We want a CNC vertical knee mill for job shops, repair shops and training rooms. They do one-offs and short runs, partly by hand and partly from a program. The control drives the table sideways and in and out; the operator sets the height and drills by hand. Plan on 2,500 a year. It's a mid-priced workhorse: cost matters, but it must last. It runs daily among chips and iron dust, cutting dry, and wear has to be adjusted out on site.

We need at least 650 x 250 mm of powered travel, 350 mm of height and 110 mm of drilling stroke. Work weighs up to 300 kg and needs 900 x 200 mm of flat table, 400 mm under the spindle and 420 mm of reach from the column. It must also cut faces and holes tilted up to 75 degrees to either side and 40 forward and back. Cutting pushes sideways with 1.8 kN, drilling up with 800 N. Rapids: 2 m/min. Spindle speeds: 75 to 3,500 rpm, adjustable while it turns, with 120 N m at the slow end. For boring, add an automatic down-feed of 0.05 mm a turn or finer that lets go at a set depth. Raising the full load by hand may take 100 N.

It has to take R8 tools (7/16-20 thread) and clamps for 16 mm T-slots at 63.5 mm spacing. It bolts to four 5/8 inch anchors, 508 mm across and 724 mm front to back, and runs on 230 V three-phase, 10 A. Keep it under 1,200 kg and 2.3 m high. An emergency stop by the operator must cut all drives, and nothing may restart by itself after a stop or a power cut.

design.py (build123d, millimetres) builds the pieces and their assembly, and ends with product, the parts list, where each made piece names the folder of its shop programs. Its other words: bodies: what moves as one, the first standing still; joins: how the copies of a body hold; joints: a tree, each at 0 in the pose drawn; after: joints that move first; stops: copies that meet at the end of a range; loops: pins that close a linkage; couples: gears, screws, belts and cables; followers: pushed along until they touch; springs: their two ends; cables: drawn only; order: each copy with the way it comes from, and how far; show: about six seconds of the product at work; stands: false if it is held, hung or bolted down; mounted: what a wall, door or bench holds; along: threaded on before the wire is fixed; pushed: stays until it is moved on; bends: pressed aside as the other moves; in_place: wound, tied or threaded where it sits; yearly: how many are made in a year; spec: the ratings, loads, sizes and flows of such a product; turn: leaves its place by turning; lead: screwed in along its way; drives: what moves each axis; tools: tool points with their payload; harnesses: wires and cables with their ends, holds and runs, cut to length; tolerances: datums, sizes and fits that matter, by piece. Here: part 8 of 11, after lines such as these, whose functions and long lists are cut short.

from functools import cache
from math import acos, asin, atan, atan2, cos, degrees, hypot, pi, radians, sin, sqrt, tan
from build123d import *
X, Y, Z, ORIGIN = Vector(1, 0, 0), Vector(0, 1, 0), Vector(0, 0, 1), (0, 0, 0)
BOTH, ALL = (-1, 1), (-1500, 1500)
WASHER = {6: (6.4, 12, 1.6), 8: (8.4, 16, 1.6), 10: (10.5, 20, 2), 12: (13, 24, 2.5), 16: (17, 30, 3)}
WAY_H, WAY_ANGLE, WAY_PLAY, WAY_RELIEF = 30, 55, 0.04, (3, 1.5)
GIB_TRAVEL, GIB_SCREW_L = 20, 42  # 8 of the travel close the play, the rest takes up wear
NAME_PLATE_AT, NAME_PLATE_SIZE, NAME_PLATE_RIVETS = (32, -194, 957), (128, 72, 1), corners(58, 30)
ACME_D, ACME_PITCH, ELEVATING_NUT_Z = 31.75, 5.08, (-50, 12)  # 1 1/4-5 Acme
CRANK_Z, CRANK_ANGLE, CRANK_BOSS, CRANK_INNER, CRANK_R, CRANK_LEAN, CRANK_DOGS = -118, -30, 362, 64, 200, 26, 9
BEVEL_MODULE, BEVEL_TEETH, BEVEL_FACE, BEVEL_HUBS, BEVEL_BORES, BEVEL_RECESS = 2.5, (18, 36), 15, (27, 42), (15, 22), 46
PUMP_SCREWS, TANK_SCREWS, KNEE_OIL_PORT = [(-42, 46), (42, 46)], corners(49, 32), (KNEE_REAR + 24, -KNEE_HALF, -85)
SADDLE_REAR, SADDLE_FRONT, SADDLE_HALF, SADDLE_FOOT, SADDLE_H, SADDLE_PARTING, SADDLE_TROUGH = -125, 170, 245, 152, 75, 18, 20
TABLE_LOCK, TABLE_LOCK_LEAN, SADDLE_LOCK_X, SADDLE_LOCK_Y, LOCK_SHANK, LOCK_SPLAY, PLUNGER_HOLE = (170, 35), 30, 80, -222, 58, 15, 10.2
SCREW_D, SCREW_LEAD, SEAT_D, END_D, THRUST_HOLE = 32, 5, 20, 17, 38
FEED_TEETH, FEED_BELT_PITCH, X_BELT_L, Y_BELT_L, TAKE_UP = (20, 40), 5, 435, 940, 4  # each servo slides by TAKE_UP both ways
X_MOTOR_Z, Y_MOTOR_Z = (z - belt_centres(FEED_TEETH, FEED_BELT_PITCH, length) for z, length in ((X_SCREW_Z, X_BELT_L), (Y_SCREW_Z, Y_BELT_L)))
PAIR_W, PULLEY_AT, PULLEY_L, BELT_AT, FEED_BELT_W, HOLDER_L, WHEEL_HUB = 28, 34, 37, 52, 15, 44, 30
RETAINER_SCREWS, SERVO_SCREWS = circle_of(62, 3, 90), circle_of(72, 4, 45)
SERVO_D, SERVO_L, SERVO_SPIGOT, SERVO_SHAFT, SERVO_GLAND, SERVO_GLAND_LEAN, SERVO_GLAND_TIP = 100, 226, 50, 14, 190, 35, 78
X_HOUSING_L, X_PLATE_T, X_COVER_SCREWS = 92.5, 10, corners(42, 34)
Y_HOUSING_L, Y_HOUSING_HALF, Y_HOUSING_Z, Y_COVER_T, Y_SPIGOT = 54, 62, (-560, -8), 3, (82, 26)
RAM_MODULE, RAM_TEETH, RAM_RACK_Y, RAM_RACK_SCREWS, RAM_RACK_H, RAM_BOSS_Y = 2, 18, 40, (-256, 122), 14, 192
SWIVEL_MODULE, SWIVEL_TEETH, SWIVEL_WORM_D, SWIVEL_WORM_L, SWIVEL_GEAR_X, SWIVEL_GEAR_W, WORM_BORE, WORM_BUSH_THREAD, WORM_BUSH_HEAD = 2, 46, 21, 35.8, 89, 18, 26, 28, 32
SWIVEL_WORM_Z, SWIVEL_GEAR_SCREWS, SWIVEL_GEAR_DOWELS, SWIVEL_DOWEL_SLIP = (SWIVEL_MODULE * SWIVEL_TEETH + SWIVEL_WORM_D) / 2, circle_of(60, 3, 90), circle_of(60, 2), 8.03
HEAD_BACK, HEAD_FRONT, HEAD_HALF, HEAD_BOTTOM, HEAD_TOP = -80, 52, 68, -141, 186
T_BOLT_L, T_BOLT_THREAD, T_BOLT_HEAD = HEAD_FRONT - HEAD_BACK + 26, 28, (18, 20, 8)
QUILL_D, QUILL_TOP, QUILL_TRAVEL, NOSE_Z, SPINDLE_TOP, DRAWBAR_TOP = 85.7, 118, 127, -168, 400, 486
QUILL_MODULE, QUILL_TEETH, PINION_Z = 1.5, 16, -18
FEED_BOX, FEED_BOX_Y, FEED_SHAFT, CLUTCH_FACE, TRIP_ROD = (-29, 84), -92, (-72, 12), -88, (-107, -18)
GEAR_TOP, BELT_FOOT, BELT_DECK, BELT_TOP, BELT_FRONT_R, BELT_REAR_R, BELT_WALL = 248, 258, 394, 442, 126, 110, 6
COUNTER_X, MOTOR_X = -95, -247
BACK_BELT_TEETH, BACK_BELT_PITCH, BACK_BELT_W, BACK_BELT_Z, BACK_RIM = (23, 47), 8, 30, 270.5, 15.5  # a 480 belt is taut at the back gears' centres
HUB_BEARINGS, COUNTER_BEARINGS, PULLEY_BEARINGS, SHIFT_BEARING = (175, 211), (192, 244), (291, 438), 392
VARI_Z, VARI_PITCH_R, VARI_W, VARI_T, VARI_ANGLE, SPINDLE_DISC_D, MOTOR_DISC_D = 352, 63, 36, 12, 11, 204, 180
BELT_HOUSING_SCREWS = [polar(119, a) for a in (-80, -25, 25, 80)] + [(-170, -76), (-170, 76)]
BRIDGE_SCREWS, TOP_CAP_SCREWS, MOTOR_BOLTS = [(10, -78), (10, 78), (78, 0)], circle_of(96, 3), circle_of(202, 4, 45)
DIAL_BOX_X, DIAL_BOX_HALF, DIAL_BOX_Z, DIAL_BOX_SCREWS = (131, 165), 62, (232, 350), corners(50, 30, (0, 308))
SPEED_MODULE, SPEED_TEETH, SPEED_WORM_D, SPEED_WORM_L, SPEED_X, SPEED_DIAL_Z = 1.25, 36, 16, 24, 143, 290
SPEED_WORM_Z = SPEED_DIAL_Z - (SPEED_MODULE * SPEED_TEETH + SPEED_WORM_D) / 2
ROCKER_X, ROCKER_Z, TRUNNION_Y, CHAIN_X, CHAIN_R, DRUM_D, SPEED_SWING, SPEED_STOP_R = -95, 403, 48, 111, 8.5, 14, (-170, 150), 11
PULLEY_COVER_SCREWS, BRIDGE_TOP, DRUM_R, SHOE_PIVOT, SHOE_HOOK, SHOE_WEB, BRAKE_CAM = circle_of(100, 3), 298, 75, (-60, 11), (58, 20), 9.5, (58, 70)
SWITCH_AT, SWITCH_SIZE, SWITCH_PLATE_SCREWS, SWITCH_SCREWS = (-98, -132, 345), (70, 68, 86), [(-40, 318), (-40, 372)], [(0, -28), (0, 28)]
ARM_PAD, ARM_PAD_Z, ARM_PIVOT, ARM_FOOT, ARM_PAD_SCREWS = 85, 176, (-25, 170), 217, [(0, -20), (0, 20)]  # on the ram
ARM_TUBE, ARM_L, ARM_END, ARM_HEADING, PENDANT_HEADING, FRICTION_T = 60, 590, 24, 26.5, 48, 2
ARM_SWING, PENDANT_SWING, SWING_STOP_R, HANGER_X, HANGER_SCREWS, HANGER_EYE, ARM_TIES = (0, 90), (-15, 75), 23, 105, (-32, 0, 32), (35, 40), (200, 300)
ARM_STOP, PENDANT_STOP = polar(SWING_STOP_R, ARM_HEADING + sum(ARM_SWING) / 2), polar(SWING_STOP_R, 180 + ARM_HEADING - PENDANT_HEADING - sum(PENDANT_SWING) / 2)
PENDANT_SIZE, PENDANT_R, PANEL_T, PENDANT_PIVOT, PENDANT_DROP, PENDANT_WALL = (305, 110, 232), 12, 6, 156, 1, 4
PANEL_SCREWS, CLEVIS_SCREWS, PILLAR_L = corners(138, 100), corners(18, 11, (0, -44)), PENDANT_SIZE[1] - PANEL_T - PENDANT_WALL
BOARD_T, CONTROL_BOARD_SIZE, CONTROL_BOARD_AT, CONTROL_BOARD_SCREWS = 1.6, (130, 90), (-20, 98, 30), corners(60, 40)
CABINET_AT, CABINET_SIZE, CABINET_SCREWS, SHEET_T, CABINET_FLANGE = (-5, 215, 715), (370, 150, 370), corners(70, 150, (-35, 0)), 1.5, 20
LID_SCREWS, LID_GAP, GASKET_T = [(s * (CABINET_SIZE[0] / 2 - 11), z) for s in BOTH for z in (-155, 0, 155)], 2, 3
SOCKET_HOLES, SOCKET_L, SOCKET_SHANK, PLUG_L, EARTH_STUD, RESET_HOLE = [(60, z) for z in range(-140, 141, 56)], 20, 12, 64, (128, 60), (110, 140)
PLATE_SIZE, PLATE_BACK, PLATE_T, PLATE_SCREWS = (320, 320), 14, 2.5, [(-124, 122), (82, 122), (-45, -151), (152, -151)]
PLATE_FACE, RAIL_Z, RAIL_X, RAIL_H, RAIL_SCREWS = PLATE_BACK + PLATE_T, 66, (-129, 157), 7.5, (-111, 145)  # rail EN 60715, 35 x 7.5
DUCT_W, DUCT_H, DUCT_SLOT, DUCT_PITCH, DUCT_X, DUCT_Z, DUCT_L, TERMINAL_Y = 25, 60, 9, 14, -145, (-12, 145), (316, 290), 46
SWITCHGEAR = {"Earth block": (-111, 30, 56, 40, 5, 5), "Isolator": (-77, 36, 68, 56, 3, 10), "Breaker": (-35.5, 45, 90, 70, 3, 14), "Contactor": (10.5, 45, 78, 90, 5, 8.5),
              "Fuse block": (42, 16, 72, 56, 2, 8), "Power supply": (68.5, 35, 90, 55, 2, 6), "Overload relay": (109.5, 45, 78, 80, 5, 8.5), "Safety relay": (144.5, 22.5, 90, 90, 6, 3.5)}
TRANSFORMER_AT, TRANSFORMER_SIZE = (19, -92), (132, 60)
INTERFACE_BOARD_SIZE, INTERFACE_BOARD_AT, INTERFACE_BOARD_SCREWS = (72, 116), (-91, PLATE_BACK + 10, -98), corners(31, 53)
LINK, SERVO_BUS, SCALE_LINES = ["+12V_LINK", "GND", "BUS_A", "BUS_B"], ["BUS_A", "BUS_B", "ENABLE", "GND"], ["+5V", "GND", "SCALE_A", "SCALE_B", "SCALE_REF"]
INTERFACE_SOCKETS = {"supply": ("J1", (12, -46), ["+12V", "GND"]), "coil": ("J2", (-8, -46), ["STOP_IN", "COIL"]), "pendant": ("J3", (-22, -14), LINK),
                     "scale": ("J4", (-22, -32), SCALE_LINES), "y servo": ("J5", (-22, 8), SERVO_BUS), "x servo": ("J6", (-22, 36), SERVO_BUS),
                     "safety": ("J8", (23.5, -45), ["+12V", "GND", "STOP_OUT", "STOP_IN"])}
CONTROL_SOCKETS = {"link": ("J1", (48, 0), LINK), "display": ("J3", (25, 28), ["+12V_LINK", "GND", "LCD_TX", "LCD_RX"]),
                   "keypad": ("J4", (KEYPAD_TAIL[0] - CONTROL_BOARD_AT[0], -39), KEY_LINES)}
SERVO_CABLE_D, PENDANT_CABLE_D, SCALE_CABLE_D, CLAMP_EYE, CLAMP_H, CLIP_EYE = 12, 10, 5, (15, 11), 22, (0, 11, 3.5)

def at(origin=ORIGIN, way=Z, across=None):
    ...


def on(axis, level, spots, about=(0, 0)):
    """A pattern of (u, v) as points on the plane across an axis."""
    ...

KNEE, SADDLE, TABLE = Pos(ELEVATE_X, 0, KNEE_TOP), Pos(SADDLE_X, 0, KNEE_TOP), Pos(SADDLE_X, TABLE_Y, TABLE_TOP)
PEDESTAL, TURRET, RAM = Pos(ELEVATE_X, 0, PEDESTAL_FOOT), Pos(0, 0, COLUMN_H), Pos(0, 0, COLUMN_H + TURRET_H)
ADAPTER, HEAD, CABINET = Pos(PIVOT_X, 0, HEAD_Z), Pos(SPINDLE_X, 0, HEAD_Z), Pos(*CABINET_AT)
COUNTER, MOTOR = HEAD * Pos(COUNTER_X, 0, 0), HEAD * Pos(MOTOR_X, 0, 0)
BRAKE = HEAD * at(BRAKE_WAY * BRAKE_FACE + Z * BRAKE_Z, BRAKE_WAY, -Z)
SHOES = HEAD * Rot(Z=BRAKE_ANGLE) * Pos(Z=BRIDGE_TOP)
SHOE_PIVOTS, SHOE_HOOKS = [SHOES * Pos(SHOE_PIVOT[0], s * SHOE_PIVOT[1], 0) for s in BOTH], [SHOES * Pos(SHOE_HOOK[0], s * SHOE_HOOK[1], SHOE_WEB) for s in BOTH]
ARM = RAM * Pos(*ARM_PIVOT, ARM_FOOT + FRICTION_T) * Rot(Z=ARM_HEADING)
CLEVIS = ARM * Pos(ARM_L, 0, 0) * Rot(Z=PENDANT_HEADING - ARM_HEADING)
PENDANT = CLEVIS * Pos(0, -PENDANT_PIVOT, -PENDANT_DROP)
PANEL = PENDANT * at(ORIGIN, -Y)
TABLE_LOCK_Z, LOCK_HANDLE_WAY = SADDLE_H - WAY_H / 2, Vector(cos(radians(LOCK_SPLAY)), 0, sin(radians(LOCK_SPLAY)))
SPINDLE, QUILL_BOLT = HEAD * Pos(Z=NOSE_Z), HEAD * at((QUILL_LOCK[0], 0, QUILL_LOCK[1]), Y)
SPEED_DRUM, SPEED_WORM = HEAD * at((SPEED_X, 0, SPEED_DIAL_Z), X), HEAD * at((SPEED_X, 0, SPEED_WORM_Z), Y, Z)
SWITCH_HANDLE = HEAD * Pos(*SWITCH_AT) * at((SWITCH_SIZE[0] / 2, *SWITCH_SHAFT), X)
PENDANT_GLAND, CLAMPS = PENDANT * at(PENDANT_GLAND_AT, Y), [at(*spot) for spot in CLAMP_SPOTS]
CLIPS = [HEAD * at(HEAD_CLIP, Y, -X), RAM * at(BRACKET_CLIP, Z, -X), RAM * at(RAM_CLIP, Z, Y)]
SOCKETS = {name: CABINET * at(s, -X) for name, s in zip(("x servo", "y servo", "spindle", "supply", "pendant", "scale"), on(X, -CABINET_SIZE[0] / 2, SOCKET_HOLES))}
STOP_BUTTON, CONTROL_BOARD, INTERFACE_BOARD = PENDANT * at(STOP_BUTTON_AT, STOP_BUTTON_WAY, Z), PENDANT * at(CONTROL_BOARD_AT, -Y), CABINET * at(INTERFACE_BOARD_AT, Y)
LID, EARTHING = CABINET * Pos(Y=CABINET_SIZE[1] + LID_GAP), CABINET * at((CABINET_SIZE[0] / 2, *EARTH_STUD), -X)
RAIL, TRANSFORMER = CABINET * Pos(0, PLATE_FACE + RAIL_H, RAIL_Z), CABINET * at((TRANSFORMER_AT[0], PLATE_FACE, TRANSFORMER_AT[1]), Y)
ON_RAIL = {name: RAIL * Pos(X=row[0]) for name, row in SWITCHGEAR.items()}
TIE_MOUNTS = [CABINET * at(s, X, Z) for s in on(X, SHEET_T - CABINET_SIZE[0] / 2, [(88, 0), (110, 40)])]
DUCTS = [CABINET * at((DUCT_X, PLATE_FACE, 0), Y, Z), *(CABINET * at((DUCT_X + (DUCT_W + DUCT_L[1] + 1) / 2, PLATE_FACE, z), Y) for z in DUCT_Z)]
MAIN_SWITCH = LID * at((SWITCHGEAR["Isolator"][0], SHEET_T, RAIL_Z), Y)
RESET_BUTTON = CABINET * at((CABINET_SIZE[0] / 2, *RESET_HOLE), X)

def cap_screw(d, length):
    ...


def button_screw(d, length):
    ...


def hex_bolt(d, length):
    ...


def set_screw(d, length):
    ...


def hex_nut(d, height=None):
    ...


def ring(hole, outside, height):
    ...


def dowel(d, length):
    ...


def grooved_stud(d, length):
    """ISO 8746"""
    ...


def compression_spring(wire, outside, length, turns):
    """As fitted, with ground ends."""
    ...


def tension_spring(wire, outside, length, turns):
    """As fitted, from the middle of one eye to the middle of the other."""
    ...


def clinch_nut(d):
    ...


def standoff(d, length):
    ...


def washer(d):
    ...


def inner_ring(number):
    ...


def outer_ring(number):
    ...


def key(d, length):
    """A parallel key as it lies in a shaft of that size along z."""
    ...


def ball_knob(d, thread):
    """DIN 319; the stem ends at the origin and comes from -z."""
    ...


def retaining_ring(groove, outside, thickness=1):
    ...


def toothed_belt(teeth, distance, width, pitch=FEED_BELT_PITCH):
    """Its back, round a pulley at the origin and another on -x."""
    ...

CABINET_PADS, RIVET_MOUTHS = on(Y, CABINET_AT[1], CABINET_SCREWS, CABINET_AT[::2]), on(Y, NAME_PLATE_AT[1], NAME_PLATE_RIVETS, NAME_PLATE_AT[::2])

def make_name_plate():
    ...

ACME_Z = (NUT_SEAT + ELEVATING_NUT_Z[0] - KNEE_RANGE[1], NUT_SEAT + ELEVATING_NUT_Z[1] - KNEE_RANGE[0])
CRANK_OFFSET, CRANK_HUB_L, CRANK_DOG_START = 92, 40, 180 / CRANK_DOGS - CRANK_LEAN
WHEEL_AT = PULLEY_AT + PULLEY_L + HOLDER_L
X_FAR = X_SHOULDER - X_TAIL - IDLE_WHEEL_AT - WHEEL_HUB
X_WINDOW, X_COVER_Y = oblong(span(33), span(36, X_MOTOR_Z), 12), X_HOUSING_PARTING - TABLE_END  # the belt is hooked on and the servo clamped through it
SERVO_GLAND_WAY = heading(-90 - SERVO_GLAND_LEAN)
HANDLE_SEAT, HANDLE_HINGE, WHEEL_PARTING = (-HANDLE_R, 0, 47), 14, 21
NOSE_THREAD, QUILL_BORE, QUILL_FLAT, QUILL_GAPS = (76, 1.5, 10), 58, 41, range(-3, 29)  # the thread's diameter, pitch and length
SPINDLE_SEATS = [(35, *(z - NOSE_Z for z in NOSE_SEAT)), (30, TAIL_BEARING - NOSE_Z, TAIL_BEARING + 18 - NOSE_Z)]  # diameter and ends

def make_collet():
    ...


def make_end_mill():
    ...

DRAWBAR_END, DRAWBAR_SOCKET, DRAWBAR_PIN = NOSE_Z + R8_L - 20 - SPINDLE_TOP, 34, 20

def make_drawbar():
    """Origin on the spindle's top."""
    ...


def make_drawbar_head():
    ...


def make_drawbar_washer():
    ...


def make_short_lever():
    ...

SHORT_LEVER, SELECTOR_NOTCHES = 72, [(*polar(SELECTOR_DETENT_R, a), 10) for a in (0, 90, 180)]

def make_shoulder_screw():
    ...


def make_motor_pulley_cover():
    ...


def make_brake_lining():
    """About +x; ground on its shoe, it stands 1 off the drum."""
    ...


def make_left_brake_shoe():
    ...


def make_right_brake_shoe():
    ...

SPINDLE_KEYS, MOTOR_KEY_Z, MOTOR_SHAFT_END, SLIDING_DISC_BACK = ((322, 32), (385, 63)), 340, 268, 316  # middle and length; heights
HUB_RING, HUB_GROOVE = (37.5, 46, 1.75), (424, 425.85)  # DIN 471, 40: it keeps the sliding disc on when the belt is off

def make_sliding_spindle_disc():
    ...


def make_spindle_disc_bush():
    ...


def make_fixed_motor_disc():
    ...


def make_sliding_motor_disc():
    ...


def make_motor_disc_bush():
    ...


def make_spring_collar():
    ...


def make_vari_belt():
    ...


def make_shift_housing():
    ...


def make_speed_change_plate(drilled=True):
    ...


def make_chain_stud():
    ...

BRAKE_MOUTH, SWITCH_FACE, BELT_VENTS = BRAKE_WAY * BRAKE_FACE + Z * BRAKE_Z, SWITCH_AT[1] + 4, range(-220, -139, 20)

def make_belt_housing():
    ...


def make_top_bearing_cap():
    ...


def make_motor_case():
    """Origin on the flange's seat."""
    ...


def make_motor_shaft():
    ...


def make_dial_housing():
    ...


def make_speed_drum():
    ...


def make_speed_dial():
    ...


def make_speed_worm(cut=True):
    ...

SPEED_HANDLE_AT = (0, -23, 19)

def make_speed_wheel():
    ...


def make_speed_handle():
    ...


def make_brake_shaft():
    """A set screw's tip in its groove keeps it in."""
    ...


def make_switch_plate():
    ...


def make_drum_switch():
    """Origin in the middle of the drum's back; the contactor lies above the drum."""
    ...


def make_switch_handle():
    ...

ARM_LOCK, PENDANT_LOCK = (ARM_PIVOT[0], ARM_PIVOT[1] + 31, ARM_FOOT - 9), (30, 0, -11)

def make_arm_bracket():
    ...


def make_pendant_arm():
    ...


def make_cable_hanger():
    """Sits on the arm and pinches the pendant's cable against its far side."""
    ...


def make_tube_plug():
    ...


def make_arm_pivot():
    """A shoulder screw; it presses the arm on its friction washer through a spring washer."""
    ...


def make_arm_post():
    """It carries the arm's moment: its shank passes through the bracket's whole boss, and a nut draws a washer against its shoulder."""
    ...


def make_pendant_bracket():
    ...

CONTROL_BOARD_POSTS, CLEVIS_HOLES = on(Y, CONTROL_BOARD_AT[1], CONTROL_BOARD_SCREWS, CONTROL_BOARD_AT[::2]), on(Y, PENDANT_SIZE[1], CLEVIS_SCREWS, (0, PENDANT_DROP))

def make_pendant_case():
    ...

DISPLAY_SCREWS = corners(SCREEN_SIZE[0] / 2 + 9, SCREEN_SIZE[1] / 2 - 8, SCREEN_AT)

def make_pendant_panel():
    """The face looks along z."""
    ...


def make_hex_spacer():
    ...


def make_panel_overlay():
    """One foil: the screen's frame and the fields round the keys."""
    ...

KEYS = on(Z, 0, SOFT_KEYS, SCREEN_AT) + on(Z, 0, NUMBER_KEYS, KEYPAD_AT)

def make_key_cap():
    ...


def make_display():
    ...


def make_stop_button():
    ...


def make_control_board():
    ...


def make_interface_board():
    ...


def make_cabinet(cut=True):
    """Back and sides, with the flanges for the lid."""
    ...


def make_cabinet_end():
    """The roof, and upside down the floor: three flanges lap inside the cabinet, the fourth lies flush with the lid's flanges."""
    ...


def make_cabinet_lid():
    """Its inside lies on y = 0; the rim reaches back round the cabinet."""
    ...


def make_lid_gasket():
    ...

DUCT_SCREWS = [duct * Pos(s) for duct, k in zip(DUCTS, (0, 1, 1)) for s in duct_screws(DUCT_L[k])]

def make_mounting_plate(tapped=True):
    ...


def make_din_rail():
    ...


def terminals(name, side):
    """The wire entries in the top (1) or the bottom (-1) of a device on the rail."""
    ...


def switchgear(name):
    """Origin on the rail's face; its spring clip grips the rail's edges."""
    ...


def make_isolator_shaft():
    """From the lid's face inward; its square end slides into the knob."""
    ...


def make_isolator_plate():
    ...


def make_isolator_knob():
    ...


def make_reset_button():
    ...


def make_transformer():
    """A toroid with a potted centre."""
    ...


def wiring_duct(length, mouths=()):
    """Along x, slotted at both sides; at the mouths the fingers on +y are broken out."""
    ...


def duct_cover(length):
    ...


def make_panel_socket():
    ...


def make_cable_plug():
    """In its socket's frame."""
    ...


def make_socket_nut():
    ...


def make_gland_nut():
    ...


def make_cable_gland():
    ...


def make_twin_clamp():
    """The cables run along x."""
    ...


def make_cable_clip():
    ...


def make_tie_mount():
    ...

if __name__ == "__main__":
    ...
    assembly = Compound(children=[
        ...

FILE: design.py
        HEAD * Pos(Z=SPINDLE_KEYS[1][0]) * key(40, 63),  # Key 12x6x63-1
        HEAD * Pos(Z=VARI_Z) * make_sliding_spindle_disc(),  # Sliding spindle disc-1
        HEAD * Pos(Z=VARI_Z) * make_spindle_disc_bush(),  # Spindle disc bush-1
        HEAD * Pos(Z=HUB_GROOVE[0]) * retaining_ring(*HUB_RING),  # Retaining ring 40-1
        HEAD * Pos(Z=SHIFT_BEARING) * inner_ring(6011),  # Bearing 6011 inner ring-1
        HEAD * Pos(Z=SHIFT_BEARING) * outer_ring(6011),  # Bearing 6011 outer ring-1
        HEAD * make_shift_housing(),  # Shift housing-1
        HEAD * Pos(Z=ROCKER_Z) * make_speed_change_plate(),  # Speed change plate-1
        HEAD * Pos(CHAIN_X, CHAIN_R, ROCKER_Z) * make_chain_stud(),  # Chain stud-1
        HEAD * at((0, -TRUNNION_Y, ROCKER_Z), -Y) * dowel(5, 16),  # Dowel 5x16-1
        HEAD * at((0, TRUNNION_Y, ROCKER_Z), Y) * dowel(5, 16),  # Dowel 5x16-2
        *[HEAD * at(s, Z) * cap_screw(6, 40) for s in on(Z, BRIDGE_TOP - 9, BRIDGE_SCREWS)],  # Cap screw M6x40
        SHOES * make_left_brake_shoe(),  # Left brake shoe-1
        SHOE_PIVOTS[0] * make_shoulder_screw(),  # Shoulder screw-1
        SHOE_HOOKS[0] * Pos(Z=-8) * dowel(3, 16),  # Dowel 3x16-2
        SHOES * make_right_brake_shoe(),  # Right brake shoe-1
        SHOE_PIVOTS[1] * make_shoulder_screw(),  # Shoulder screw-2
        SHOE_HOOKS[1] * Pos(Z=-8) * dowel(3, 16),  # Dowel 3x16-3
        *[SHOES * Rot(Z=s * 90) * make_brake_lining() for s in BOTH],  # Brake lining
        SHOE_HOOKS[0] * at((0, 1, 4), Y) * tension_spring(1, 7, 2 * SHOE_HOOK[1] - 2, 24),  # Brake spring-1
        HEAD * make_belt_housing(),  # Belt housing-1
        BRAKE * make_brake_shaft(),  # Brake shaft-1
        BRAKE * at((-14.2, 0, -5), -X) * set_screw(5, 10),  # Set screw M5x10-1
        *[HEAD * at(s, -Z) * cap_screw(6, 20) for s in on(Z, GEAR_TOP, BELT_HOUSING_SCREWS)],  # Cap screw M6x20
        BRAKE * at((0, 0, 11), X) * make_short_lever(),  # Short lever-2
        BRAKE * at((0, 0, 11), X) * Pos(Z=SHORT_LEVER) * ball_knob(20, 8),  # Ball knob 20-2
        HEAD * Pos(Z=BACK_BELT_Z) * toothed_belt(BACK_BELT_TEETH, -COUNTER_X, BACK_BELT_W, BACK_BELT_PITCH),  # Back gear belt-1
        HEAD * at((ROCKER_X, -20, ROCKER_Z), Y) * dowel(6, 40),  # Dowel 6x40-1
        HEAD * Pos(Z=BELT_TOP) * make_top_bearing_cap(),  # Top bearing cap-1
        HEAD * Pos(Z=PULLEY_BEARINGS[1]) * inner_ring(6007),  # Bearing 6007 inner ring-1
        HEAD * Pos(Z=PULLEY_BEARINGS[1]) * outer_ring(6007),  # Bearing 6007 outer ring-1
        *[HEAD * at(s, Z) * cap_screw(6, 16) for s in on(Z, BELT_TOP + 5, TOP_CAP_SCREWS)],  # Cap screw M6x16
        MOTOR * Pos(Z=BELT_DECK) * make_motor_case(),  # Spindle motor case-1
        MOTOR * Pos(Z=BELT_DECK) * make_motor_shaft(),  # Spindle motor shaft-1
        MOTOR * Pos(Z=MOTOR_KEY_Z) * key(24, 90),  # Key 8x7x90-1
        MOTOR * Pos(Z=VARI_Z) * make_fixed_motor_disc(),  # Fixed motor disc-1
        MOTOR * at((0, 0, VARI_Z), -Z) * make_sliding_motor_disc(),  # Sliding motor disc-1
        MOTOR * at((0, 0, VARI_Z), -Z) * make_motor_disc_bush(),  # Motor disc bush-1
        MOTOR * Pos(Z=MOTOR_SHAFT_END) * compression_spring(6, 64, SLIDING_DISC_BACK - MOTOR_SHAFT_END, 4.5),  # Disc spring-1
        MOTOR * Pos(Z=MOTOR_SHAFT_END) * make_spring_collar(),  # Spring collar-1
        MOTOR * at((0, 0, MOTOR_SHAFT_END - 6), -Z) * cap_screw(8, 20),  # Cap screw M8x20-6
        *[MOTOR * at(s, Z) * hex_bolt(8, 20) for s in on(Z, BELT_DECK + 9, MOTOR_BOLTS)],  # Hex bolt M8x20
        HEAD * Pos(Z=VARI_Z) * make_vari_belt(),  # Vari belt-1
        MOTOR * at((0, 0, GEAR_TOP), -Z) * make_motor_pulley_cover(),  # Motor pulley cover-1
        *[MOTOR * at(s, -Z) * cap_screw(4, 12) for s in on(Z, GEAR_TOP - 5, PULLEY_COVER_SCREWS)],  # Cap screw M4x12
        HEAD * make_dial_housing(),  # Dial housing-1
        SPEED_DRUM * make_speed_drum(),  # Speed drum-1
        SPEED_DRUM * at((0, 0, CHAIN_X - SPEED_X - 6), -Z) * set_screw(4, 5),  # Set screw M4x5-1
        SPEED_DRUM * Pos(Z=12) * make_speed_dial(),  # Speed dial-1
        SPEED_DRUM * Pos(SPEED_STOP_R, 0, DIAL_BOX_X[0] - SPEED_X - 4) * dowel(3, 10),  # Dowel 3x10-3
        SPEED_WORM * make_speed_worm(),  # Speed worm-1
        HEAD * at((SPEED_X + 19.3, DIAL_BOX_HALF - 8, SPEED_WORM_Z), X) * set_screw(6, 12),  # Set screw M6x12-2
        SPEED_WORM * Pos(Z=DIAL_BOX_HALF + 5) * make_speed_wheel(),  # Speed wheel-1
        SPEED_WORM * Pos(Z=DIAL_BOX_HALF + 5) * Pos(SPEED_HANDLE_AT) * make_speed_handle(),  # Speed handle-1
        SPEED_WORM * at((-10, 0, DIAL_BOX_HALF + 11), X) * dowel(3, 20),  # Dowel 3x20-2
        *[HEAD * at(s, X) * cap_screw(5, 35) for s in on(X, DIAL_BOX_X[1] - 8, DIAL_BOX_SCREWS)],  # Cap screw M5x35
        HEAD * Pos(*SWITCH_AT) * make_drum_switch(),  # Drum switch-1
        SWITCH_HANDLE * make_switch_handle(),  # Switch handle-1
        HEAD * at((0, SWITCH_FACE, 0), -Y) * make_switch_plate(),  # Switch plate-1
        *[HEAD * at(s, Y) * button_screw(5, 12) for s in on(Y, SWITCH_FACE, SWITCH_SCREWS, SWITCH_AT[::2])],  # Button screw M5x12
        *[HEAD * at(s, -Y) * button_screw(6, 12) for s in on(Y, SWITCH_AT[1], SWITCH_PLATE_SCREWS)],  # Button screw M6x12
        SPINDLE * make_collet(),  # Collet-1
        SPINDLE * make_end_mill(),  # End mill-1
        HEAD * Pos(Z=SPINDLE_TOP) * make_drawbar_washer(),  # Drawbar washer-1
        HEAD * Pos(Z=SPINDLE_TOP) * make_drawbar(),  # Drawbar-1
        HEAD * Pos(Z=SPINDLE_TOP) * make_drawbar_head(),  # Drawbar head-1
        HEAD * at((-10, 0, SPINDLE_TOP + DRAWBAR_PIN), X) * dowel(4, 20),  # Dowel 4x20-2
        # Control
        RAM * make_arm_bracket(),  # Arm bracket-1
        *[RAM * at(s, Z) * cap_screw(12, 30) for s in on(Z, ARM_PAD_Z + 12, ARM_PAD_SCREWS, (ARM_PAD, 0))],  # Cap screw M12x30
        RAM * Pos(*ARM_PIVOT, ARM_FOOT - 10) * Pos(*ARM_STOP) * dowel(5, 16),  # Dowel 5x16-3
        ARM * Pos(Z=-FRICTION_T) * ring(20.2, 40, FRICTION_T),  # Friction washer-1
        ARM * make_pendant_arm(),  # Pendant arm-1
        ARM * at((-ARM_END, 0, ARM_TUBE / 2), -X) * make_tube_plug(),  # Tube plug-1
        ARM * at((ARM_L + ARM_END, 0, ARM_TUBE / 2), X) * make_tube_plug(),  # Tube plug-2
        ARM * Pos(Z=-FRICTION_T) * make_arm_post(),  # Arm post-1
        RAM * at((*ARM_PIVOT, ARM_PAD_Z), -Z) * washer(16),  # Washer M16-1
        RAM * at((*ARM_PIVOT, ARM_PAD_Z - WASHER[16][2]), -Z) * hex_nut(16),  # Nut M16-1
        *[s * Pos(Z=ARM_TUBE + 0.2) * ring(21, 37, 0.5) for s in (ARM, CLEVIS)],  # Wave washer M20
        RAM * at((ARM_LOCK[0], ARM_PIVOT[1] + 26, ARM_LOCK[2]), Y) * set_screw(6, 16),  # Set screw M6x16-1
        CLEVIS * at((24, *PENDANT_LOCK[1:]), X) * set_screw(6, 16),  # Set screw M6x16-2
        CLEVIS * Pos(Z=-FRICTION_T) * ring(20.2, 40, FRICTION_T),  # Friction washer-2
        PENDANT * make_pendant_case(),  # Pendant case-1
        CLEVIS * make_pendant_bracket(),  # Pendant bracket-1
        *[PENDANT * at(s, -Y) * Pos(Z=PENDANT_WALL) * button_screw(6, 10) for s in CLEVIS_HOLES],  # Button screw M6x10
        CLEVIS * Pos(*PENDANT_STOP, -FRICTION_T - 10) * dowel(5, 16),  # Dowel 5x16-4
        PENDANT_GLAND * make_cable_gland(),  # Cable gland-1
        PENDANT_GLAND * Pos(Z=-PENDANT_WALL - 5) * make_gland_nut(),  # Gland nut-1
        STOP_BUTTON * make_stop_button(),  # Stop button-1
        STOP_BUTTON * Pos(Z=-PENDANT_WALL - 6) * ring(22, 29, 6),  # Stop button nut-1
        CONTROL_BOARD * make_control_board(),  # Control board-1
        PANEL * make_pendant_panel(),  # Pendant panel-1
        PANEL * Pos(Z=-PANEL_T) * make_display(),  # Display-1
        *[PANEL * at(s, -Z) * button_screw(3, 5) for s in on(Z, -PANEL_T - 2, DISPLAY_SCREWS)],  # Button screw M3x5
        *[CONTROL_BOARD * Pos(s) * button_screw(3, 6) for s in on(Z, BOARD_T, CONTROL_BOARD_SCREWS)],  # Button screw M3x6
        PANEL * make_panel_overlay(),  # Keypad foil-1
        *[PANEL * Pos(*s) * make_key_cap() for s in KEYS],  # Keypad key
        *[PENDANT * at(s, Y) * make_hex_spacer() for s in on(Y, PANEL_T, PANEL_SCREWS)],  # Hex spacer
        *[PENDANT * at(s, Y) * cap_screw(4, 10) for s in on(Y, PENDANT_SIZE[1], PANEL_SCREWS)],  # Cap screw M4x10
        CLEVIS * Pos(Z=-FRICTION_T) * make_arm_pivot(),  # Arm pivot-1
        ARM * Pos(X=HANGER_X) * make_cable_hanger(),  # Cable hanger-1
        *[ARM * Pos(HANGER_X + x, 0, ARM_TUBE + 16) * button_screw(4, 20) for x in HANGER_SCREWS],  # Button screw M4x20
        CABINET * make_cabinet(),  # Cabinet-1
        *[CABINET * Rot(Y=a) * Pos(Z=CABINET_SIZE[2] / 2) * make_cabinet_end() for a in (0, 180)],  # Cabinet end
        *[CABINET * at(s, -Y) * clinch_nut(4) for s in on(Y, CABINET_SIZE[1] - SHEET_T, LID_SCREWS)],  # Clinch nut M4
        *[CABINET * at(s, Y) * standoff(5, PLATE_BACK) for s in on(Y, 0, PLATE_SCREWS)],  # Standoff M5x14
        EARTHING * ring(0, 5, 16),  # Earth stud-1
        *[EARTHING * Pos(Z=SHEET_T + z) * hex_nut(5) for z in (0, 5.5)],  # Nut M5
        CABINET * make_mounting_plate(),  # Mounting plate-1
        *[CABINET * at(s, Y) * button_screw(5, 10) for s in on(Y, PLATE_FACE, PLATE_SCREWS)],  # Button screw M5x10
        TRANSFORMER * at((0, 0, -PLATE_T), -Z) * clinch_nut(6),  # Clinch nut M6-1
        TRANSFORMER * make_transformer(),  # Transformer-1
        TRANSFORMER * Pos(Z=TRANSFORMER_SIZE[1] - 10) * ring(6.4, 18, 1.6),  # Wide washer M6-1
        TRANSFORMER * Pos(Z=TRANSFORMER_SIZE[1] - 8.4) * cap_screw(6, 60),  # Cap screw M6x60-1
        *[INTERFACE_BOARD * Pos(s) * standoff(3, 10) for s in on(Z, -10, INTERFACE_BOARD_SCREWS)],  # Standoff M3x10
        INTERFACE_BOARD * make_interface_board(),  # Interface board-1
        *[INTERFACE_BOARD * Pos(s) * button_screw(3, 6) for s in on(Z, BOARD_T, INTERFACE_BOARD_SCREWS)],  # Button screw M3x6
        RAIL * make_din_rail(),  # DIN rail-1
        *[RAIL * at((x, 1 - RAIL_H, 0), Y) * button_screw(4, 6) for x in RAIL_SCREWS],  # Button screw M4x6
        ON_RAIL["Earth block"] * switchgear("Earth block"),  # Earth block-1
        ON_RAIL["Isolator"] * switchgear("Isolator"),  # Isolator-1
        ON_RAIL["Breaker"] * switchgear("Breaker"),  # Breaker-1
        ON_RAIL["Contactor"] * switchgear("Contactor"),  # Contactor-1
        ON_RAIL["Fuse block"] * switchgear("Fuse block"),  # Fuse block-1
        ON_RAIL["Power supply"] * switchgear("Power supply"),  # Power supply-1
        ON_RAIL["Overload relay"] * switchgear("Overload relay"),  # Overload relay-1
        ON_RAIL["Safety relay"] * switchgear("Safety relay"),  # Safety relay-1
        RESET_BUTTON * make_reset_button(),  # Reset button-1
        RESET_BUTTON * Pos(Z=-SHEET_T - 6) * ring(22, 29, 6),  # Reset button nut-1
        DUCTS[0] * wiring_duct(DUCT_L[0], DUCT_Z),  # Upright duct-1
        DUCTS[0] * duct_cover(DUCT_L[0]),  # Upright duct cover-1
        *[s * wiring_duct(DUCT_L[1]) for s in DUCTS[1:]],  # Cross duct
        *[s * duct_cover(DUCT_L[1]) for s in DUCTS[1:]],  # Cross duct cover
        *[s * button_screw(4, 6) for s in DUCT_SCREWS],  # Button screw M4x6
        MAIN_SWITCH * make_isolator_shaft(),  # Isolator shaft-1
        MAIN_SWITCH * make_isolator_plate(),  # Isolator plate-1
        MAIN_SWITCH * make_isolator_knob(),  # Isolator knob-1
        MAIN_SWITCH * Pos(Z=-SHEET_T - 6) * ring(22, 29, 6),  # Isolator nut-1
        *[CABINET * at(s, Y) * cap_screw(8, 16) for s in on(Y, SHEET_T, CABINET_SCREWS)],  # Cap screw M8x16
        *[s * make_panel_socket() for s in SOCKETS.values()],  # Panel socket
        *[s * Pos(Z=-SHEET_T - 4) * make_socket_nut() for s in SOCKETS.values()],  # Socket nut
        *[s * make_tie_mount() for s in TIE_MOUNTS],  # Tie mount
        LID * make_cabinet_lid(),  # Cabinet lid-1
        LID * at(ORIGIN, -Y) * make_lid_gasket(),  # Lid gasket-1
        *[LID * at(s, Y) * button_screw(4, 12) for s in on(Y, SHEET_T, LID_SCREWS)],  # Button screw M4x12
        *[TABLE * at(s, Y) * button_screw(4, 12) for s in on(Y, X_COVER_Y + Y_COVER_T, X_COVER_SCREWS, (0, X_MOTOR_Z))],  # Button screw M4x12
        # Cable fittings
        *[s * make_twin_clamp() for s in CLAMPS],  # Twin clamp
        *[s * Pos(Z=CLAMP_H) * button_screw(6, 35) for s in CLAMPS],  # Button screw M6x35
        CLIPS[0] * make_cable_clip(),  # Cable clip-1
        CLIPS[0] * Pos(Z=2) * button_screw(4, 10),  # Button screw M4x10-5
        CLIPS[1] * make_cable_clip(),  # Cable clip-2
        CLIPS[1] * Pos(Z=2) * button_screw(4, 10),  # Button screw M4x10-6
        CLIPS[2] * make_cable_clip(),  # Cable clip-3
        CLIPS[2] * Pos(Z=2) * button_screw(4, 10),  # Button screw M4x10-7
        *[s * make_cable_plug() for s in SOCKETS.values()],  # Cable plug
        at(NAME_PLATE_AT, -Y) * make_name_plate(),  # Name plate-1
        *[at(s, -Y) * Pos(Z=NAME_PLATE_SIZE[2]) * grooved_stud(3, 8) for s in RIVET_MOUTHS],  # Grooved stud
    ])


# ---------------------------------------------------------------- Product

IRON, CAST_ALU, ALU, STEEL, C45, SHEET = "cast iron GJL-300", "aluminium A356", "aluminium 6061-T6", "free-cutting steel 11SMnPb30", "steel C45", "steel DC01"
BRASS, BRONZE = "brass C360", "bronze CuSn12"
GREY, CHARCOAL, GROUND, BARE, SATIN, BLACKED, DARK_STEEL, ZINC = "#aeb4b3 paint", "#383b3f paint", "steel", "steel", "nickel", "blackened steel", "blackened steel", "zinc steel"
PALE = "#c3c4c4 paint"
BRIGHT, RACE, RUBBER = ("steel", "steel"), ("bearing steel 100Cr6", "steel"), ("rubber CR", "black rubber")
DETENT_PAIRS = {"reverse": ("feed shaft", "Plunger ball M3-1", "Reversing rod-1"), "selector": ("feed selector", "Plunger ball M8-1", "Feed cover-1"),
                "engage": ("head", "Plunger ball M8-2", "Engage knob-1"), "range": ("head", "Plunger ball M8-3", "Range shaft-1")}  # the plunger's body, its ball, and what it holds
ON_THE_BENCH, PLATE_FITTED = "Power supply-1", "Button screw M5x10-5"  # the steps after which the cabinet's wires are laid


def made(folder, material, finish, **more):
    return {"folder": folder, "material": material, "finish": finish, **more}


def bought(name, material=None, finish=None, **more):
    return {"bought": name, **({"material": material, "finish": finish} if material else {}), **more}


def thread(d, pitch, start, end, male=True):
    """start and end: points, or heights on the piece's z axis."""
    start, end = ([0, 0, e] if isinstance(e, (int, float)) else list(e) for e in (start, end))
    return {"male": male, "d": d, "pitch": pitch, "from": start, "to": end}


def tapped(d, pitch, start, end):
    return thread(d, pitch, start, end, False)


def copies(name, first, last):
    return [f"{name}-{k}" for k in range(first, last + 1)]


def turned_by(place, way):
    return (place * Pos(way)).position - place.position


def joint(name, kind, fixed, moving, place, axis, limits=None, **more):
    return {"name": name, "type": kind, "on": fixed, "moves": moving, "at": place.position, "axis": axis, **({"range": limits} if limits else {}), **more}


def stop(name, value, *between):
    return {"joint": name, "at": value, "between": between}


def couple(follows, drive, ratio, *between, **more):
    return {"follows": follows, "drive": drive, **({"ratio": ratio} if ratio else {}), "between": between, **more}


def lead(copy, place, way, by="lead"):
    return {"on": copy, "by": by, "at": place.position, "out": turned_by(place, way)}


def plugged(socket, pins):
    place, number = SOCKETS[socket], list(SOCKETS).index(socket) + 1
    return {**lead(f"Panel socket-{number}", place * Pos(Z=SOCKET_L + PLUG_L), Z, f"M23 {pins}"), "drawn": f"Cable plug-{number}", "keyed": f"insert turned to position {number}"}


def held(copy, place, how="by"):
    return {how: copy, "at": place.position, "along": turned_by(place, X)}


def servo_harness(axis, servo, side, run):
    return {"name": f"{axis} servo cable",
            "ends": {"servo": lead(f"{axis} servo case-1", servo * Pos(SERVO_GLAND_WAY * SERVO_GLAND_TIP - Z * SERVO_GLAND), SERVO_GLAND_WAY), "cabinet": plugged(f"{axis.lower()} servo", 7)},
            "holds": {name: held(f"Twin clamp-{k + 1}", CLAMPS[k] * Pos(0, side * CLAMP_EYE[0], CLAMP_EYE[1])) for k, name in enumerate(("side", "back"))},
            "runs": [run], "cables": [{"kind": "7x0.75 screened hybrid drag chain cable, 600 V, signals in two screened pairs", "d": SERVO_CABLE_D, "from": "cabinet", "to": "servo",
                                       "cores": cores(SERVO_POWER, 2.2) + cores(["PE"], 0, 3) + cores(SERVO_BUS, 0.05, 4)}]}


def plain_harness(name, ends, run, kind, d, holds=None, **more):
    first, last = ends
    return {"name": name, "ends": ends, "holds": holds or {}, "runs": [run], "cables": [{"kind": kind, "d": d, "from": first, "to": last, **more}]}


def terminal(name, side, poles):
    """Ferrules in neighbouring poles of a device on the rail."""
    first, last = (Vector(terminals(name, side)[k - 1]) for k in (poles[0], poles[-1]))
    return {**lead(f"{name}-1", ON_RAIL[name] * Pos((first + last) / 2), Z * side, "ferrule"), "row": X, "pitch": SWITCHGEAR[name][5]}


def cups(socket, y, pitch=4, z=0):
    """A row of solder cups at the back of a panel socket."""
    return {**lead(f"Panel socket-{list(SOCKETS).index(socket) + 1}", Pos(0, y, z) * SOCKETS[socket] * Pos(Z=-SOCKET_SHANK), -Z, "solder"), "row": Z, "pitch": pitch}


def header(name):
    board, sockets = ("Interface board-1", INTERFACE_SOCKETS) if name in INTERFACE_SOCKETS else ("Control board-1", CONTROL_SOCKETS)
    return {"board": board, "ref": sockets[name][0], "keyed": f"marked {sockets[name][0]}"}


def dressed(*via, frame=CABINET, duct=None):
    return {"via": [(frame * Pos(v)).position if isinstance(v, tuple) else v for v in via], "dressed": True, **({"in": duct} if duct else {})}


def wires(nets, first, last, size, amps, pin=1):
    return [[net, f"{first}.{k + pin}", f"{last}.{k + 1}", f"{size} {WIRE_COLOURS.get(net, 'black')}", amps] for k, net in enumerate(nets)]


def link(name, start, end, nets, size, amps, *via, holds=None, after=PLATE_FITTED, **words):
    return {"name": name, "after": after, "ends": {"start": start, "end": end}, "holds": holds or {}, "runs": [dressed("start", *via, "end", **words)], "wires": wires(nets, "start", "end", size, amps)}


def cores(nets, amps, pin=1):
    return [[net, str(k), str(k), WIRE_COLOURS.get(net, "black"), amps] for k, net in enumerate(nets, pin)]


def three_phase(nets, amps):
    return [[net, pin, pin, colour, amps] for net, pin, colour in zip(nets, "123", ("brown", "black", "grey"))] + [["PE", "4", "4", "green-yellow", 0]]

LINES, SWITCHED, PROTECTED, LOADS, MOTOR_LINES = ([f"{k or ''}L{n}" for n in (1, 2, 3)] for k in range(5))  # before the isolator, and behind isolator, breaker, contactor and overload relay
SECONDARY, SERVO_POWER = ["X1", "X2"], ["1X1", "1X2"]
WIRE_COLOURS = {"PE": "green-yellow", "X1": "red", "X2": "red", "1X1": "red", "1X2": "brown", "+12V": "red", "+12V_LINK": "red", "+5V": "red", "BUS_A": "white", "BUS_B": "blue", "STOP_OUT": "orange",
                "STOP_IN": "violet", "COIL": "blue", "ENABLE": "grey", "SCALE_A": "white", "SCALE_B": "blue", "SCALE_REF": "grey", "LCD_TX": "white", "LCD_RX": "blue"}
MOTOR_CORES = three_phase("UVW", 6)
BEVEL_RATIO, QUILL_RATIO, RAM_RATIO = BEVEL_TEETH[0] / BEVEL_TEETH[1], radians(QUILL_MODULE * QUILL_TEETH / 2), radians(RAM_MODULE * RAM_TEETH / 2)
KNEE_RATIO, CHAIN_RATIO = BEVEL_RATIO * ACME_PITCH / 360, CHAIN_R / (ROCKER_X - CHAIN_X)
SERVO_TORQUE = 2  # N m
PAYLOAD, CUTTING_FORCE, DRILL_THRUST = 340, 2000, 900  # kg on the table; N across and along the spindle
FEED_FORCE = round(SERVO_TORQUE * FEED_TEETH[1] / FEED_TEETH[0] * 2 * pi * 0.9 / SCREW_LEAD * 1000, -2)

product = {
    "name": "CNC vertical knee mill",
    "yearly": 2500,
    "pieces": {
        "Column": made("column", IRON, GREY),
        "Dowel 8x40": bought("ISO2338 8x40"),
        "Spider": made("spider", "ductile iron", BARE),
        "Column door": made("column_door", CAST_ALU, GREY),
        "Latch knob": made("latch_knob", STEEL, BLACKED, threads=[tapped(5, 0.8, -16, -4)]),
        "Latch cam": made("latch_cam", SHEET, ZINC),
        "Wave washer M12": bought("DIN137 M12"),
        "Set screw M4x5": bought("ISO4026 M4x5"),
        "Set screw M6x5": bought("ISO4026 M6x5"),
        "Button screw M5x10": bought("ISO7380 M5x10"),
        "Pedestal": made("pedestal", IRON, GREY),
        "Cap screw M10x40": bought("ISO4762 M10x40"),
        "Elevating screw": made("elevating_screw", C45, BARE, threads=[thread(ACME_D, ACME_PITCH, *ACME_Z), thread(12, 1.75, 38, 49), tapped(8, 1.25, ACME_Z[0], ACME_Z[0] + 18)]),
        "Elevating nut": made("elevating_nut", BRONZE, "bronze", threads=[tapped(ACME_D, ACME_PITCH, *ELEVATING_NUT_Z)]),
        "Stop washer": made("stop_washer", STEEL, BARE),
        "Cap screw M8x20": bought("ISO4762 M8x20"),
        "Cap screw M6x20": bought("ISO4762 M6x20"),
        "Knee": made("knee", IRON, GREY),
        "Bearing 6306 inner ring": bought("BEARING 6306"),
        "Bearing 6306 outer ring": bought("BEARING 6306"),
        "Thrust retainer": made("thrust_retainer", STEEL, BARE),
        "Bearing 6004 inner ring": bought("BEARING 6004"),
        "Bearing 6004 outer ring": bought("BEARING 6004"),
        "Knee gib": made("knee_gib", IRON, GROUND),
        "Gib screw": made("gib_screw", STEEL, BLACKED, threads=[thread(8, 1.25, 7, GIB_SCREW_L)]),
        "Knee felt": made("knee_felt", "felt", "dark grey felt"),
        "Knee wiper plate": made("knee_wiper_plate", SHEET, BLACKED),
        "Button screw M5x16": bought("ISO7380 M5x16"),
        "Key 6x6x16": bought("parallel key DIN 6885 A 6 x 6 x 16", *BRIGHT),
        "Bevel gear": made("bevel_gear", C45, BARE),
        "Wide washer M12": bought("washer ISO 7093 M12, 13 x 37 x 3", *BRIGHT),
        "Thin nut M12": bought("ISO4035 M12"),
        "Bevel pinion": made("bevel_pinion", C45, BARE, threads=[tapped(6, 1, (-13.5, 0, CRANK_INNER - 8), (-7.5, 0, CRANK_INNER - 8))]),
        "Crank shaft": made("crank_shaft", C45, BARE),
        "Key 5x5x20": bought("parallel key DIN 6885 A 5 x 5 x 20", *BRIGHT),
        "Set screw M6x6": bought("ISO4026 M6x6"),
        "Bearing 6204 inner ring": bought("BEARING 6204"),
        "Bearing 6204 outer ring": bought("BEARING 6204"),
        "Crank bearing cap": made("crank_bearing_cap", STEEL, SATIN),
        "Cap screw M5x16": bought("ISO4762 M5x16"),
        "Crank spacer": made("crank_spacer", STEEL, BARE),
        "Dial holder": made("dial_holder", STEEL, SATIN, threads=[thread(30, 1.5, 25, HOLDER_L)]),
        "Dial": made("dial", STEEL, SATIN),
        "Dial nut": made("dial_nut", STEEL, SATIN, threads=[tapped(30, 1.5, 0, 16)]),
        "Crank clutch": made("crank_clutch", C45, BARE),
        "Knee crank": made("knee_crank", "ductile iron", SATIN, threads=[tapped(10, 1.5, (CRANK_R, 0, CRANK_OFFSET), (CRANK_R, 0, CRANK_OFFSET - 18))]),
        "Wide washer M8": bought("washer ISO 7093 M8, 8.4 x 24 x 2", *BRIGHT),
        "Button screw M8x16": bought("ISO7380 M8x16"),
        "Crank handle": made("crank_handle", STEEL, "chrome", threads=[thread(10, 1.5, -15, 0)]),
        "Knee lock plunger": made("knee_lock_plunger", BRASS, "brass"),
        "Core plug": bought("core plug DIN 443, 20", "steel", GREY),
        "Knee lock shaft": made("knee_lock_shaft", C45, BARE),
        "Knee lock hub": made("knee_lock_hub", STEEL, SATIN),
        "Set screw M6x8": bought("ISO4026 M6x8"),
        "Lock handle": made("lock_handle", STEEL, SATIN),
        "Lower chip guard": made("lower_chip_guard", SHEET, DARK_STEEL),
        "Middle chip guard": made("middle_chip_guard", SHEET, DARK_STEEL),
        "Upper chip guard": made("upper_chip_guard", SHEET, DARK_STEEL),
        "Saddle": made("saddle", IRON, GREY, threads=[tapped(12, 1.75, (SADDLE_LOCK_X, -SADDLE_FOOT - 46, -WAY_H / 2), (SADDLE_LOCK_X, -140, -WAY_H / 2)), tapped(12, 1.75, (SADDLE_FRONT - 32, TABLE_LOCK[1], TABLE_LOCK_Z), (90, TABLE_LOCK[1], TABLE_LOCK_Z))]),
        "Saddle gib": made("saddle_gib", IRON, GROUND),
        "Nut yoke": made("nut_yoke", "ductile iron", BARE),
        "Y ball screw": bought("ground ball screw 32 x 5, 635 long, with preloaded nut, oil groove and port in its body", *RACE, grams=3300, threads=[thread(20, 1, PAIR_W, PULLEY_AT - 0.5), thread(12, 1.75, WHEEL_AT + WHEEL_HUB, WHEEL_AT + WHEEL_HUB + 15)]),
        "Y ball nut": bought("ground ball screw 32 x 5, 635 long, with preloaded nut, oil groove and port in its body", *RACE, grams=750),
        "Cap screw M8x25": bought("ISO4762 M8x25"),
        "X ball screw": bought("ground ball screw 32 x 5, 1418 long, with preloaded nut, oil groove and port in its body", *RACE, grams=8050, threads=[thread(20, 1, PAIR_W, PULLEY_AT - 0.5), thread(12, 1.75, PULLEY_AT + PULLEY_L, PULLEY_AT + PULLEY_L + 15), thread(12, 1.75, X_FAR, X_FAR - 15)]),
        "X ball nut": bought("ground ball screw 32 x 5, 1418 long, with preloaded nut, oil groove and port in its body", *RACE, grams=750),
        "Table": made("table", IRON, GROUND),
        "Table gib": made("table_gib", IRON, GROUND),
        "Cap screw M8x16": bought("ISO4762 M8x16"),
        "Saddle felt": made("saddle_felt", "felt", "dark grey felt"),
        "Saddle wiper plate": made("saddle_wiper_plate", SHEET, DARK_STEEL),
        "Saddle lock plunger": made("saddle_lock_plunger", BRASS, "brass"),
        "Lock bolt": made("lock_bolt", STEEL, SATIN, threads=[thread(12, 1.75, -LOCK_SHANK, -14)]),
        "Table lock plunger": made("table_lock_plunger", BRASS, "brass"),
        "Y drive housing": made("y_drive_housing", CAST_ALU, CHARCOAL),
        "Bearing 7204 inner ring": bought("angular contact ball bearing 7204 B, 20 x 47 x 14", *RACE),
        "Bearing 7204 outer ring": bought("angular contact ball bearing 7204 B, 20 x 47 x 14", *RACE),
        "Bearing retainer": made("bearing_retainer", STEEL, BLACKED),
        "Locknut KM4": bought("bearing locknut KM4, M20 x 1", *BRIGHT, threads=[tapped(20, 1, 0, 6)]),
        "Screw pulley": made("screw_pulley", ALU, "aluminium"),
        "Y servo case": bought("DC servo motor 2 N m, 1200 rpm, 250 W, with absolute encoder and amplifier, Y axis", "steel", CHARCOAL, grams=8400, threads=[tapped(6, 1, s, (*s[:2], -14)) for s in on(Z, 0, SERVO_SCREWS)]),
        "Y servo shaft": bought("DC servo motor 2 N m, 1200 rpm, 250 W, with absolute encoder and amplifier, Y axis", *BRIGHT),
        "Servo pulley": made("servo_pulley", STEEL, BLACKED),
        "Servo pulley flange": made("servo_pulley_flange", STEEL, BLACKED),
        "Screw pulley flange": made("screw_pulley_flange", ALU, "aluminium"),
        "Washer M6": bought("ISO7089 M6"),
        "Set screw M5x6": bought("ISO4026 M5x6"),
        "Y belt": bought("toothed belt 940-5M-15", *RUBBER),
        "Y belt cover": made("y_belt_cover", "aluminium 5052-H32", CHARCOAL),
        "X belt cover": made("x_belt_cover", "aluminium 5052-H32", CHARCOAL),
        "Button screw M4x12": bought("ISO7380 M4x12"),
        "Handwheel": made("handwheel", CAST_ALU, "black paint", threads=[tapped(8, 1.25, HANDLE_SEAT, Vector(HANDLE_SEAT) - Z * 20)]),
        "Washer M12": bought("ISO7089 M12"),
        "Nut M12": bought("ISO4032 M12"),
        "Wheel handle hinge": bought("fold-away revolving handle 22 x 76, M8, with detents", "steel", BLACKED, threads=[thread(8, 1.25, -12, 0)]),
        "Wheel handle": bought("fold-away revolving handle 22 x 76, M8, with detents", "steel", BLACKED),
        "X drive housing": made("x_drive_housing", CAST_ALU, CHARCOAL),
        "Cap screw M8x30": bought("ISO4762 M8x30"),
        "X servo case": bought("DC servo motor 2 N m, 1200 rpm, 250 W, with absolute encoder and amplifier, X axis", "steel", CHARCOAL, grams=8400, threads=[tapped(6, 1, s, (*s[:2], -14)) for s in on(Z, 0, SERVO_SCREWS)]),
        "X servo shaft": bought("DC servo motor 2 N m, 1200 rpm, 250 W, with absolute encoder and amplifier, X axis", *BRIGHT),
        "X motor plate": made("x_motor_plate", ALU, CHARCOAL),
        "X belt": bought("toothed belt 435-5M-15", *RUBBER),
        "Table end bracket": made("table_end_bracket", CAST_ALU, CHARCOAL),
        "Oil pump": bought("one-shot hand oil pump, 8 ml a stroke, 3 bar", "aluminium", "aluminium", grams=600),
        "Oil pump plunger": bought("one-shot hand oil pump, 8 ml a stroke, 3 bar", *BRIGHT, grams=90),
        "Oil tank": bought("oil reservoir 0.8 l", "PA6", "#e6dcc0 plastic", threads=[tapped(4, 0.7, s, (*s[:2], -12)) for s in on(Z, 0, TANK_SCREWS)]),
        "Cap screw M4x16": bought("ISO4762 M4x16"),
        "Oil elbow": bought("metering elbow M8 x 1 for tube 4", "brass", ZINC, threads=[thread(8, 1, -8, 0)]),
        "Oil manifold": bought("oil manifold with five metering units", "brass", ZINC, grams=260),
        "Oil tube": made("oil_tube", "aluminium 5052-H32", "aluminium"),
        "Cap screw M5x30": bought("ISO4762 M5x30"),
        "Turret": made("turret", IRON, GREY),
        "Cap screw M12x160": bought("ISO4762 M12x160"),
        "Ram": made("ram", IRON, GREY),
        "Ram rack": made("ram_rack", C45, BARE),
        "Cap screw M6x16": bought("ISO4762 M6x16"),
        "Ram gib": made("ram_gib", IRON, GROUND),
        "Set screw M12x45": bought("ISO4026 M12x45"),
        "Ram clamp": made("ram_clamp", BRASS, "brass"),
        "Hex bolt M12x40": bought("ISO4017 M12x40"),
        "Ram pinion": made("ram_pinion", C45, BARE),
        "Set screw M6x12": bought("ISO4026 M6x12"),
        "Nod worm": made("nod_worm", C45, BARE),
        "Thrust washer": bought("bronze thrust washer 14 x 26 x 2", "bronze", "bronze"),
        "Nod worm shaft": made("nod_worm_shaft", C45, BARE),
        "Dowel 4x20": bought("ISO2338 4x20"),
        "Ram adapter": made("ram_adapter", IRON, GREY, threads=[tapped(WORM_BUSH_THREAD, 1.5, (SWIVEL_GEAR_X, 62, SWIVEL_WORM_Z), (SWIVEL_GEAR_X, 82, SWIVEL_WORM_Z))]),
        "Pivot pin": made("pivot_pin", C45, GREY),
        "Hex bolt M12x170": bought("ISO4017 M12x170"),
        "T bolt": made("t_bolt", "bolt steel 23MnB4", BLACKED, threads=[thread(12, 1.75, T_BOLT_L - T_BOLT_THREAD, T_BOLT_L)]),
        "Quill housing": made("quill_housing", IRON, GREY, threads=[tapped(24, 1.5, (HEAD_FRONT, *FEED_SHAFT), (HEAD_FRONT - 20, *FEED_SHAFT))]),
        "Swivel gear": made("swivel_gear", "alloy steel 42CrMo4", BARE),
        "Dowel 8x30": bought("ISO2338 8x30"),
        "Tapped lock sleeve": made("tapped_lock_sleeve", BRASS, "brass", threads=[tapped(8, 1.25, 6, 38)]),
        "Plain lock sleeve": made("plain_lock_sleeve", BRASS, "brass"),
        "Quill": made("quill", "alloy steel 42CrMo4", "chrome", threads=[tapped(*NOSE_THREAD[:2], HEAD_BOTTOM, HEAD_BOTTOM + NOSE_THREAD[2])]),
        "Spindle": made("spindle", "case-hardening steel 20MnCr5", BARE, threads=[thread(35, 1.5, SPINDLE_SEATS[0][2], SPINDLE_SEATS[0][2] + 11)]),
        "Set screw M4x6": bought("ISO4026 M4x6"),
        "Bearing 7207 inner ring": bought("precision angular contact ball bearing 7207 C P4, 35 x 72 x 17", *RACE),
        "Bearing 7207 outer ring": bought("precision angular contact ball bearing 7207 C P4, 35 x 72 x 17", *RACE),
        "Inner spacer": made("inner_spacer", C45, BARE),
        "Outer spacer": made("outer_spacer", C45, BARE),
        "Locknut KM7": bought("bearing locknut KM7, M35 x 1.5", *BRIGHT, threads=[tapped(35, 1.5, 0, 8)]),
        "Tab washer MB7": bought("tab washer DIN 5406 MB7", *BRIGHT),
        "Tab washer MB8": bought("tab washer DIN 5406 MB8", *BRIGHT),
        "Nosepiece": made("nosepiece", C45, BARE, threads=[thread(*NOSE_THREAD[:2], -2, NOSE_THREAD[2] - 1)]),
        "Bearing 6206 inner ring": bought("BEARING 6206"),
        "Bearing 6206 outer ring": bought("BEARING 6206"),
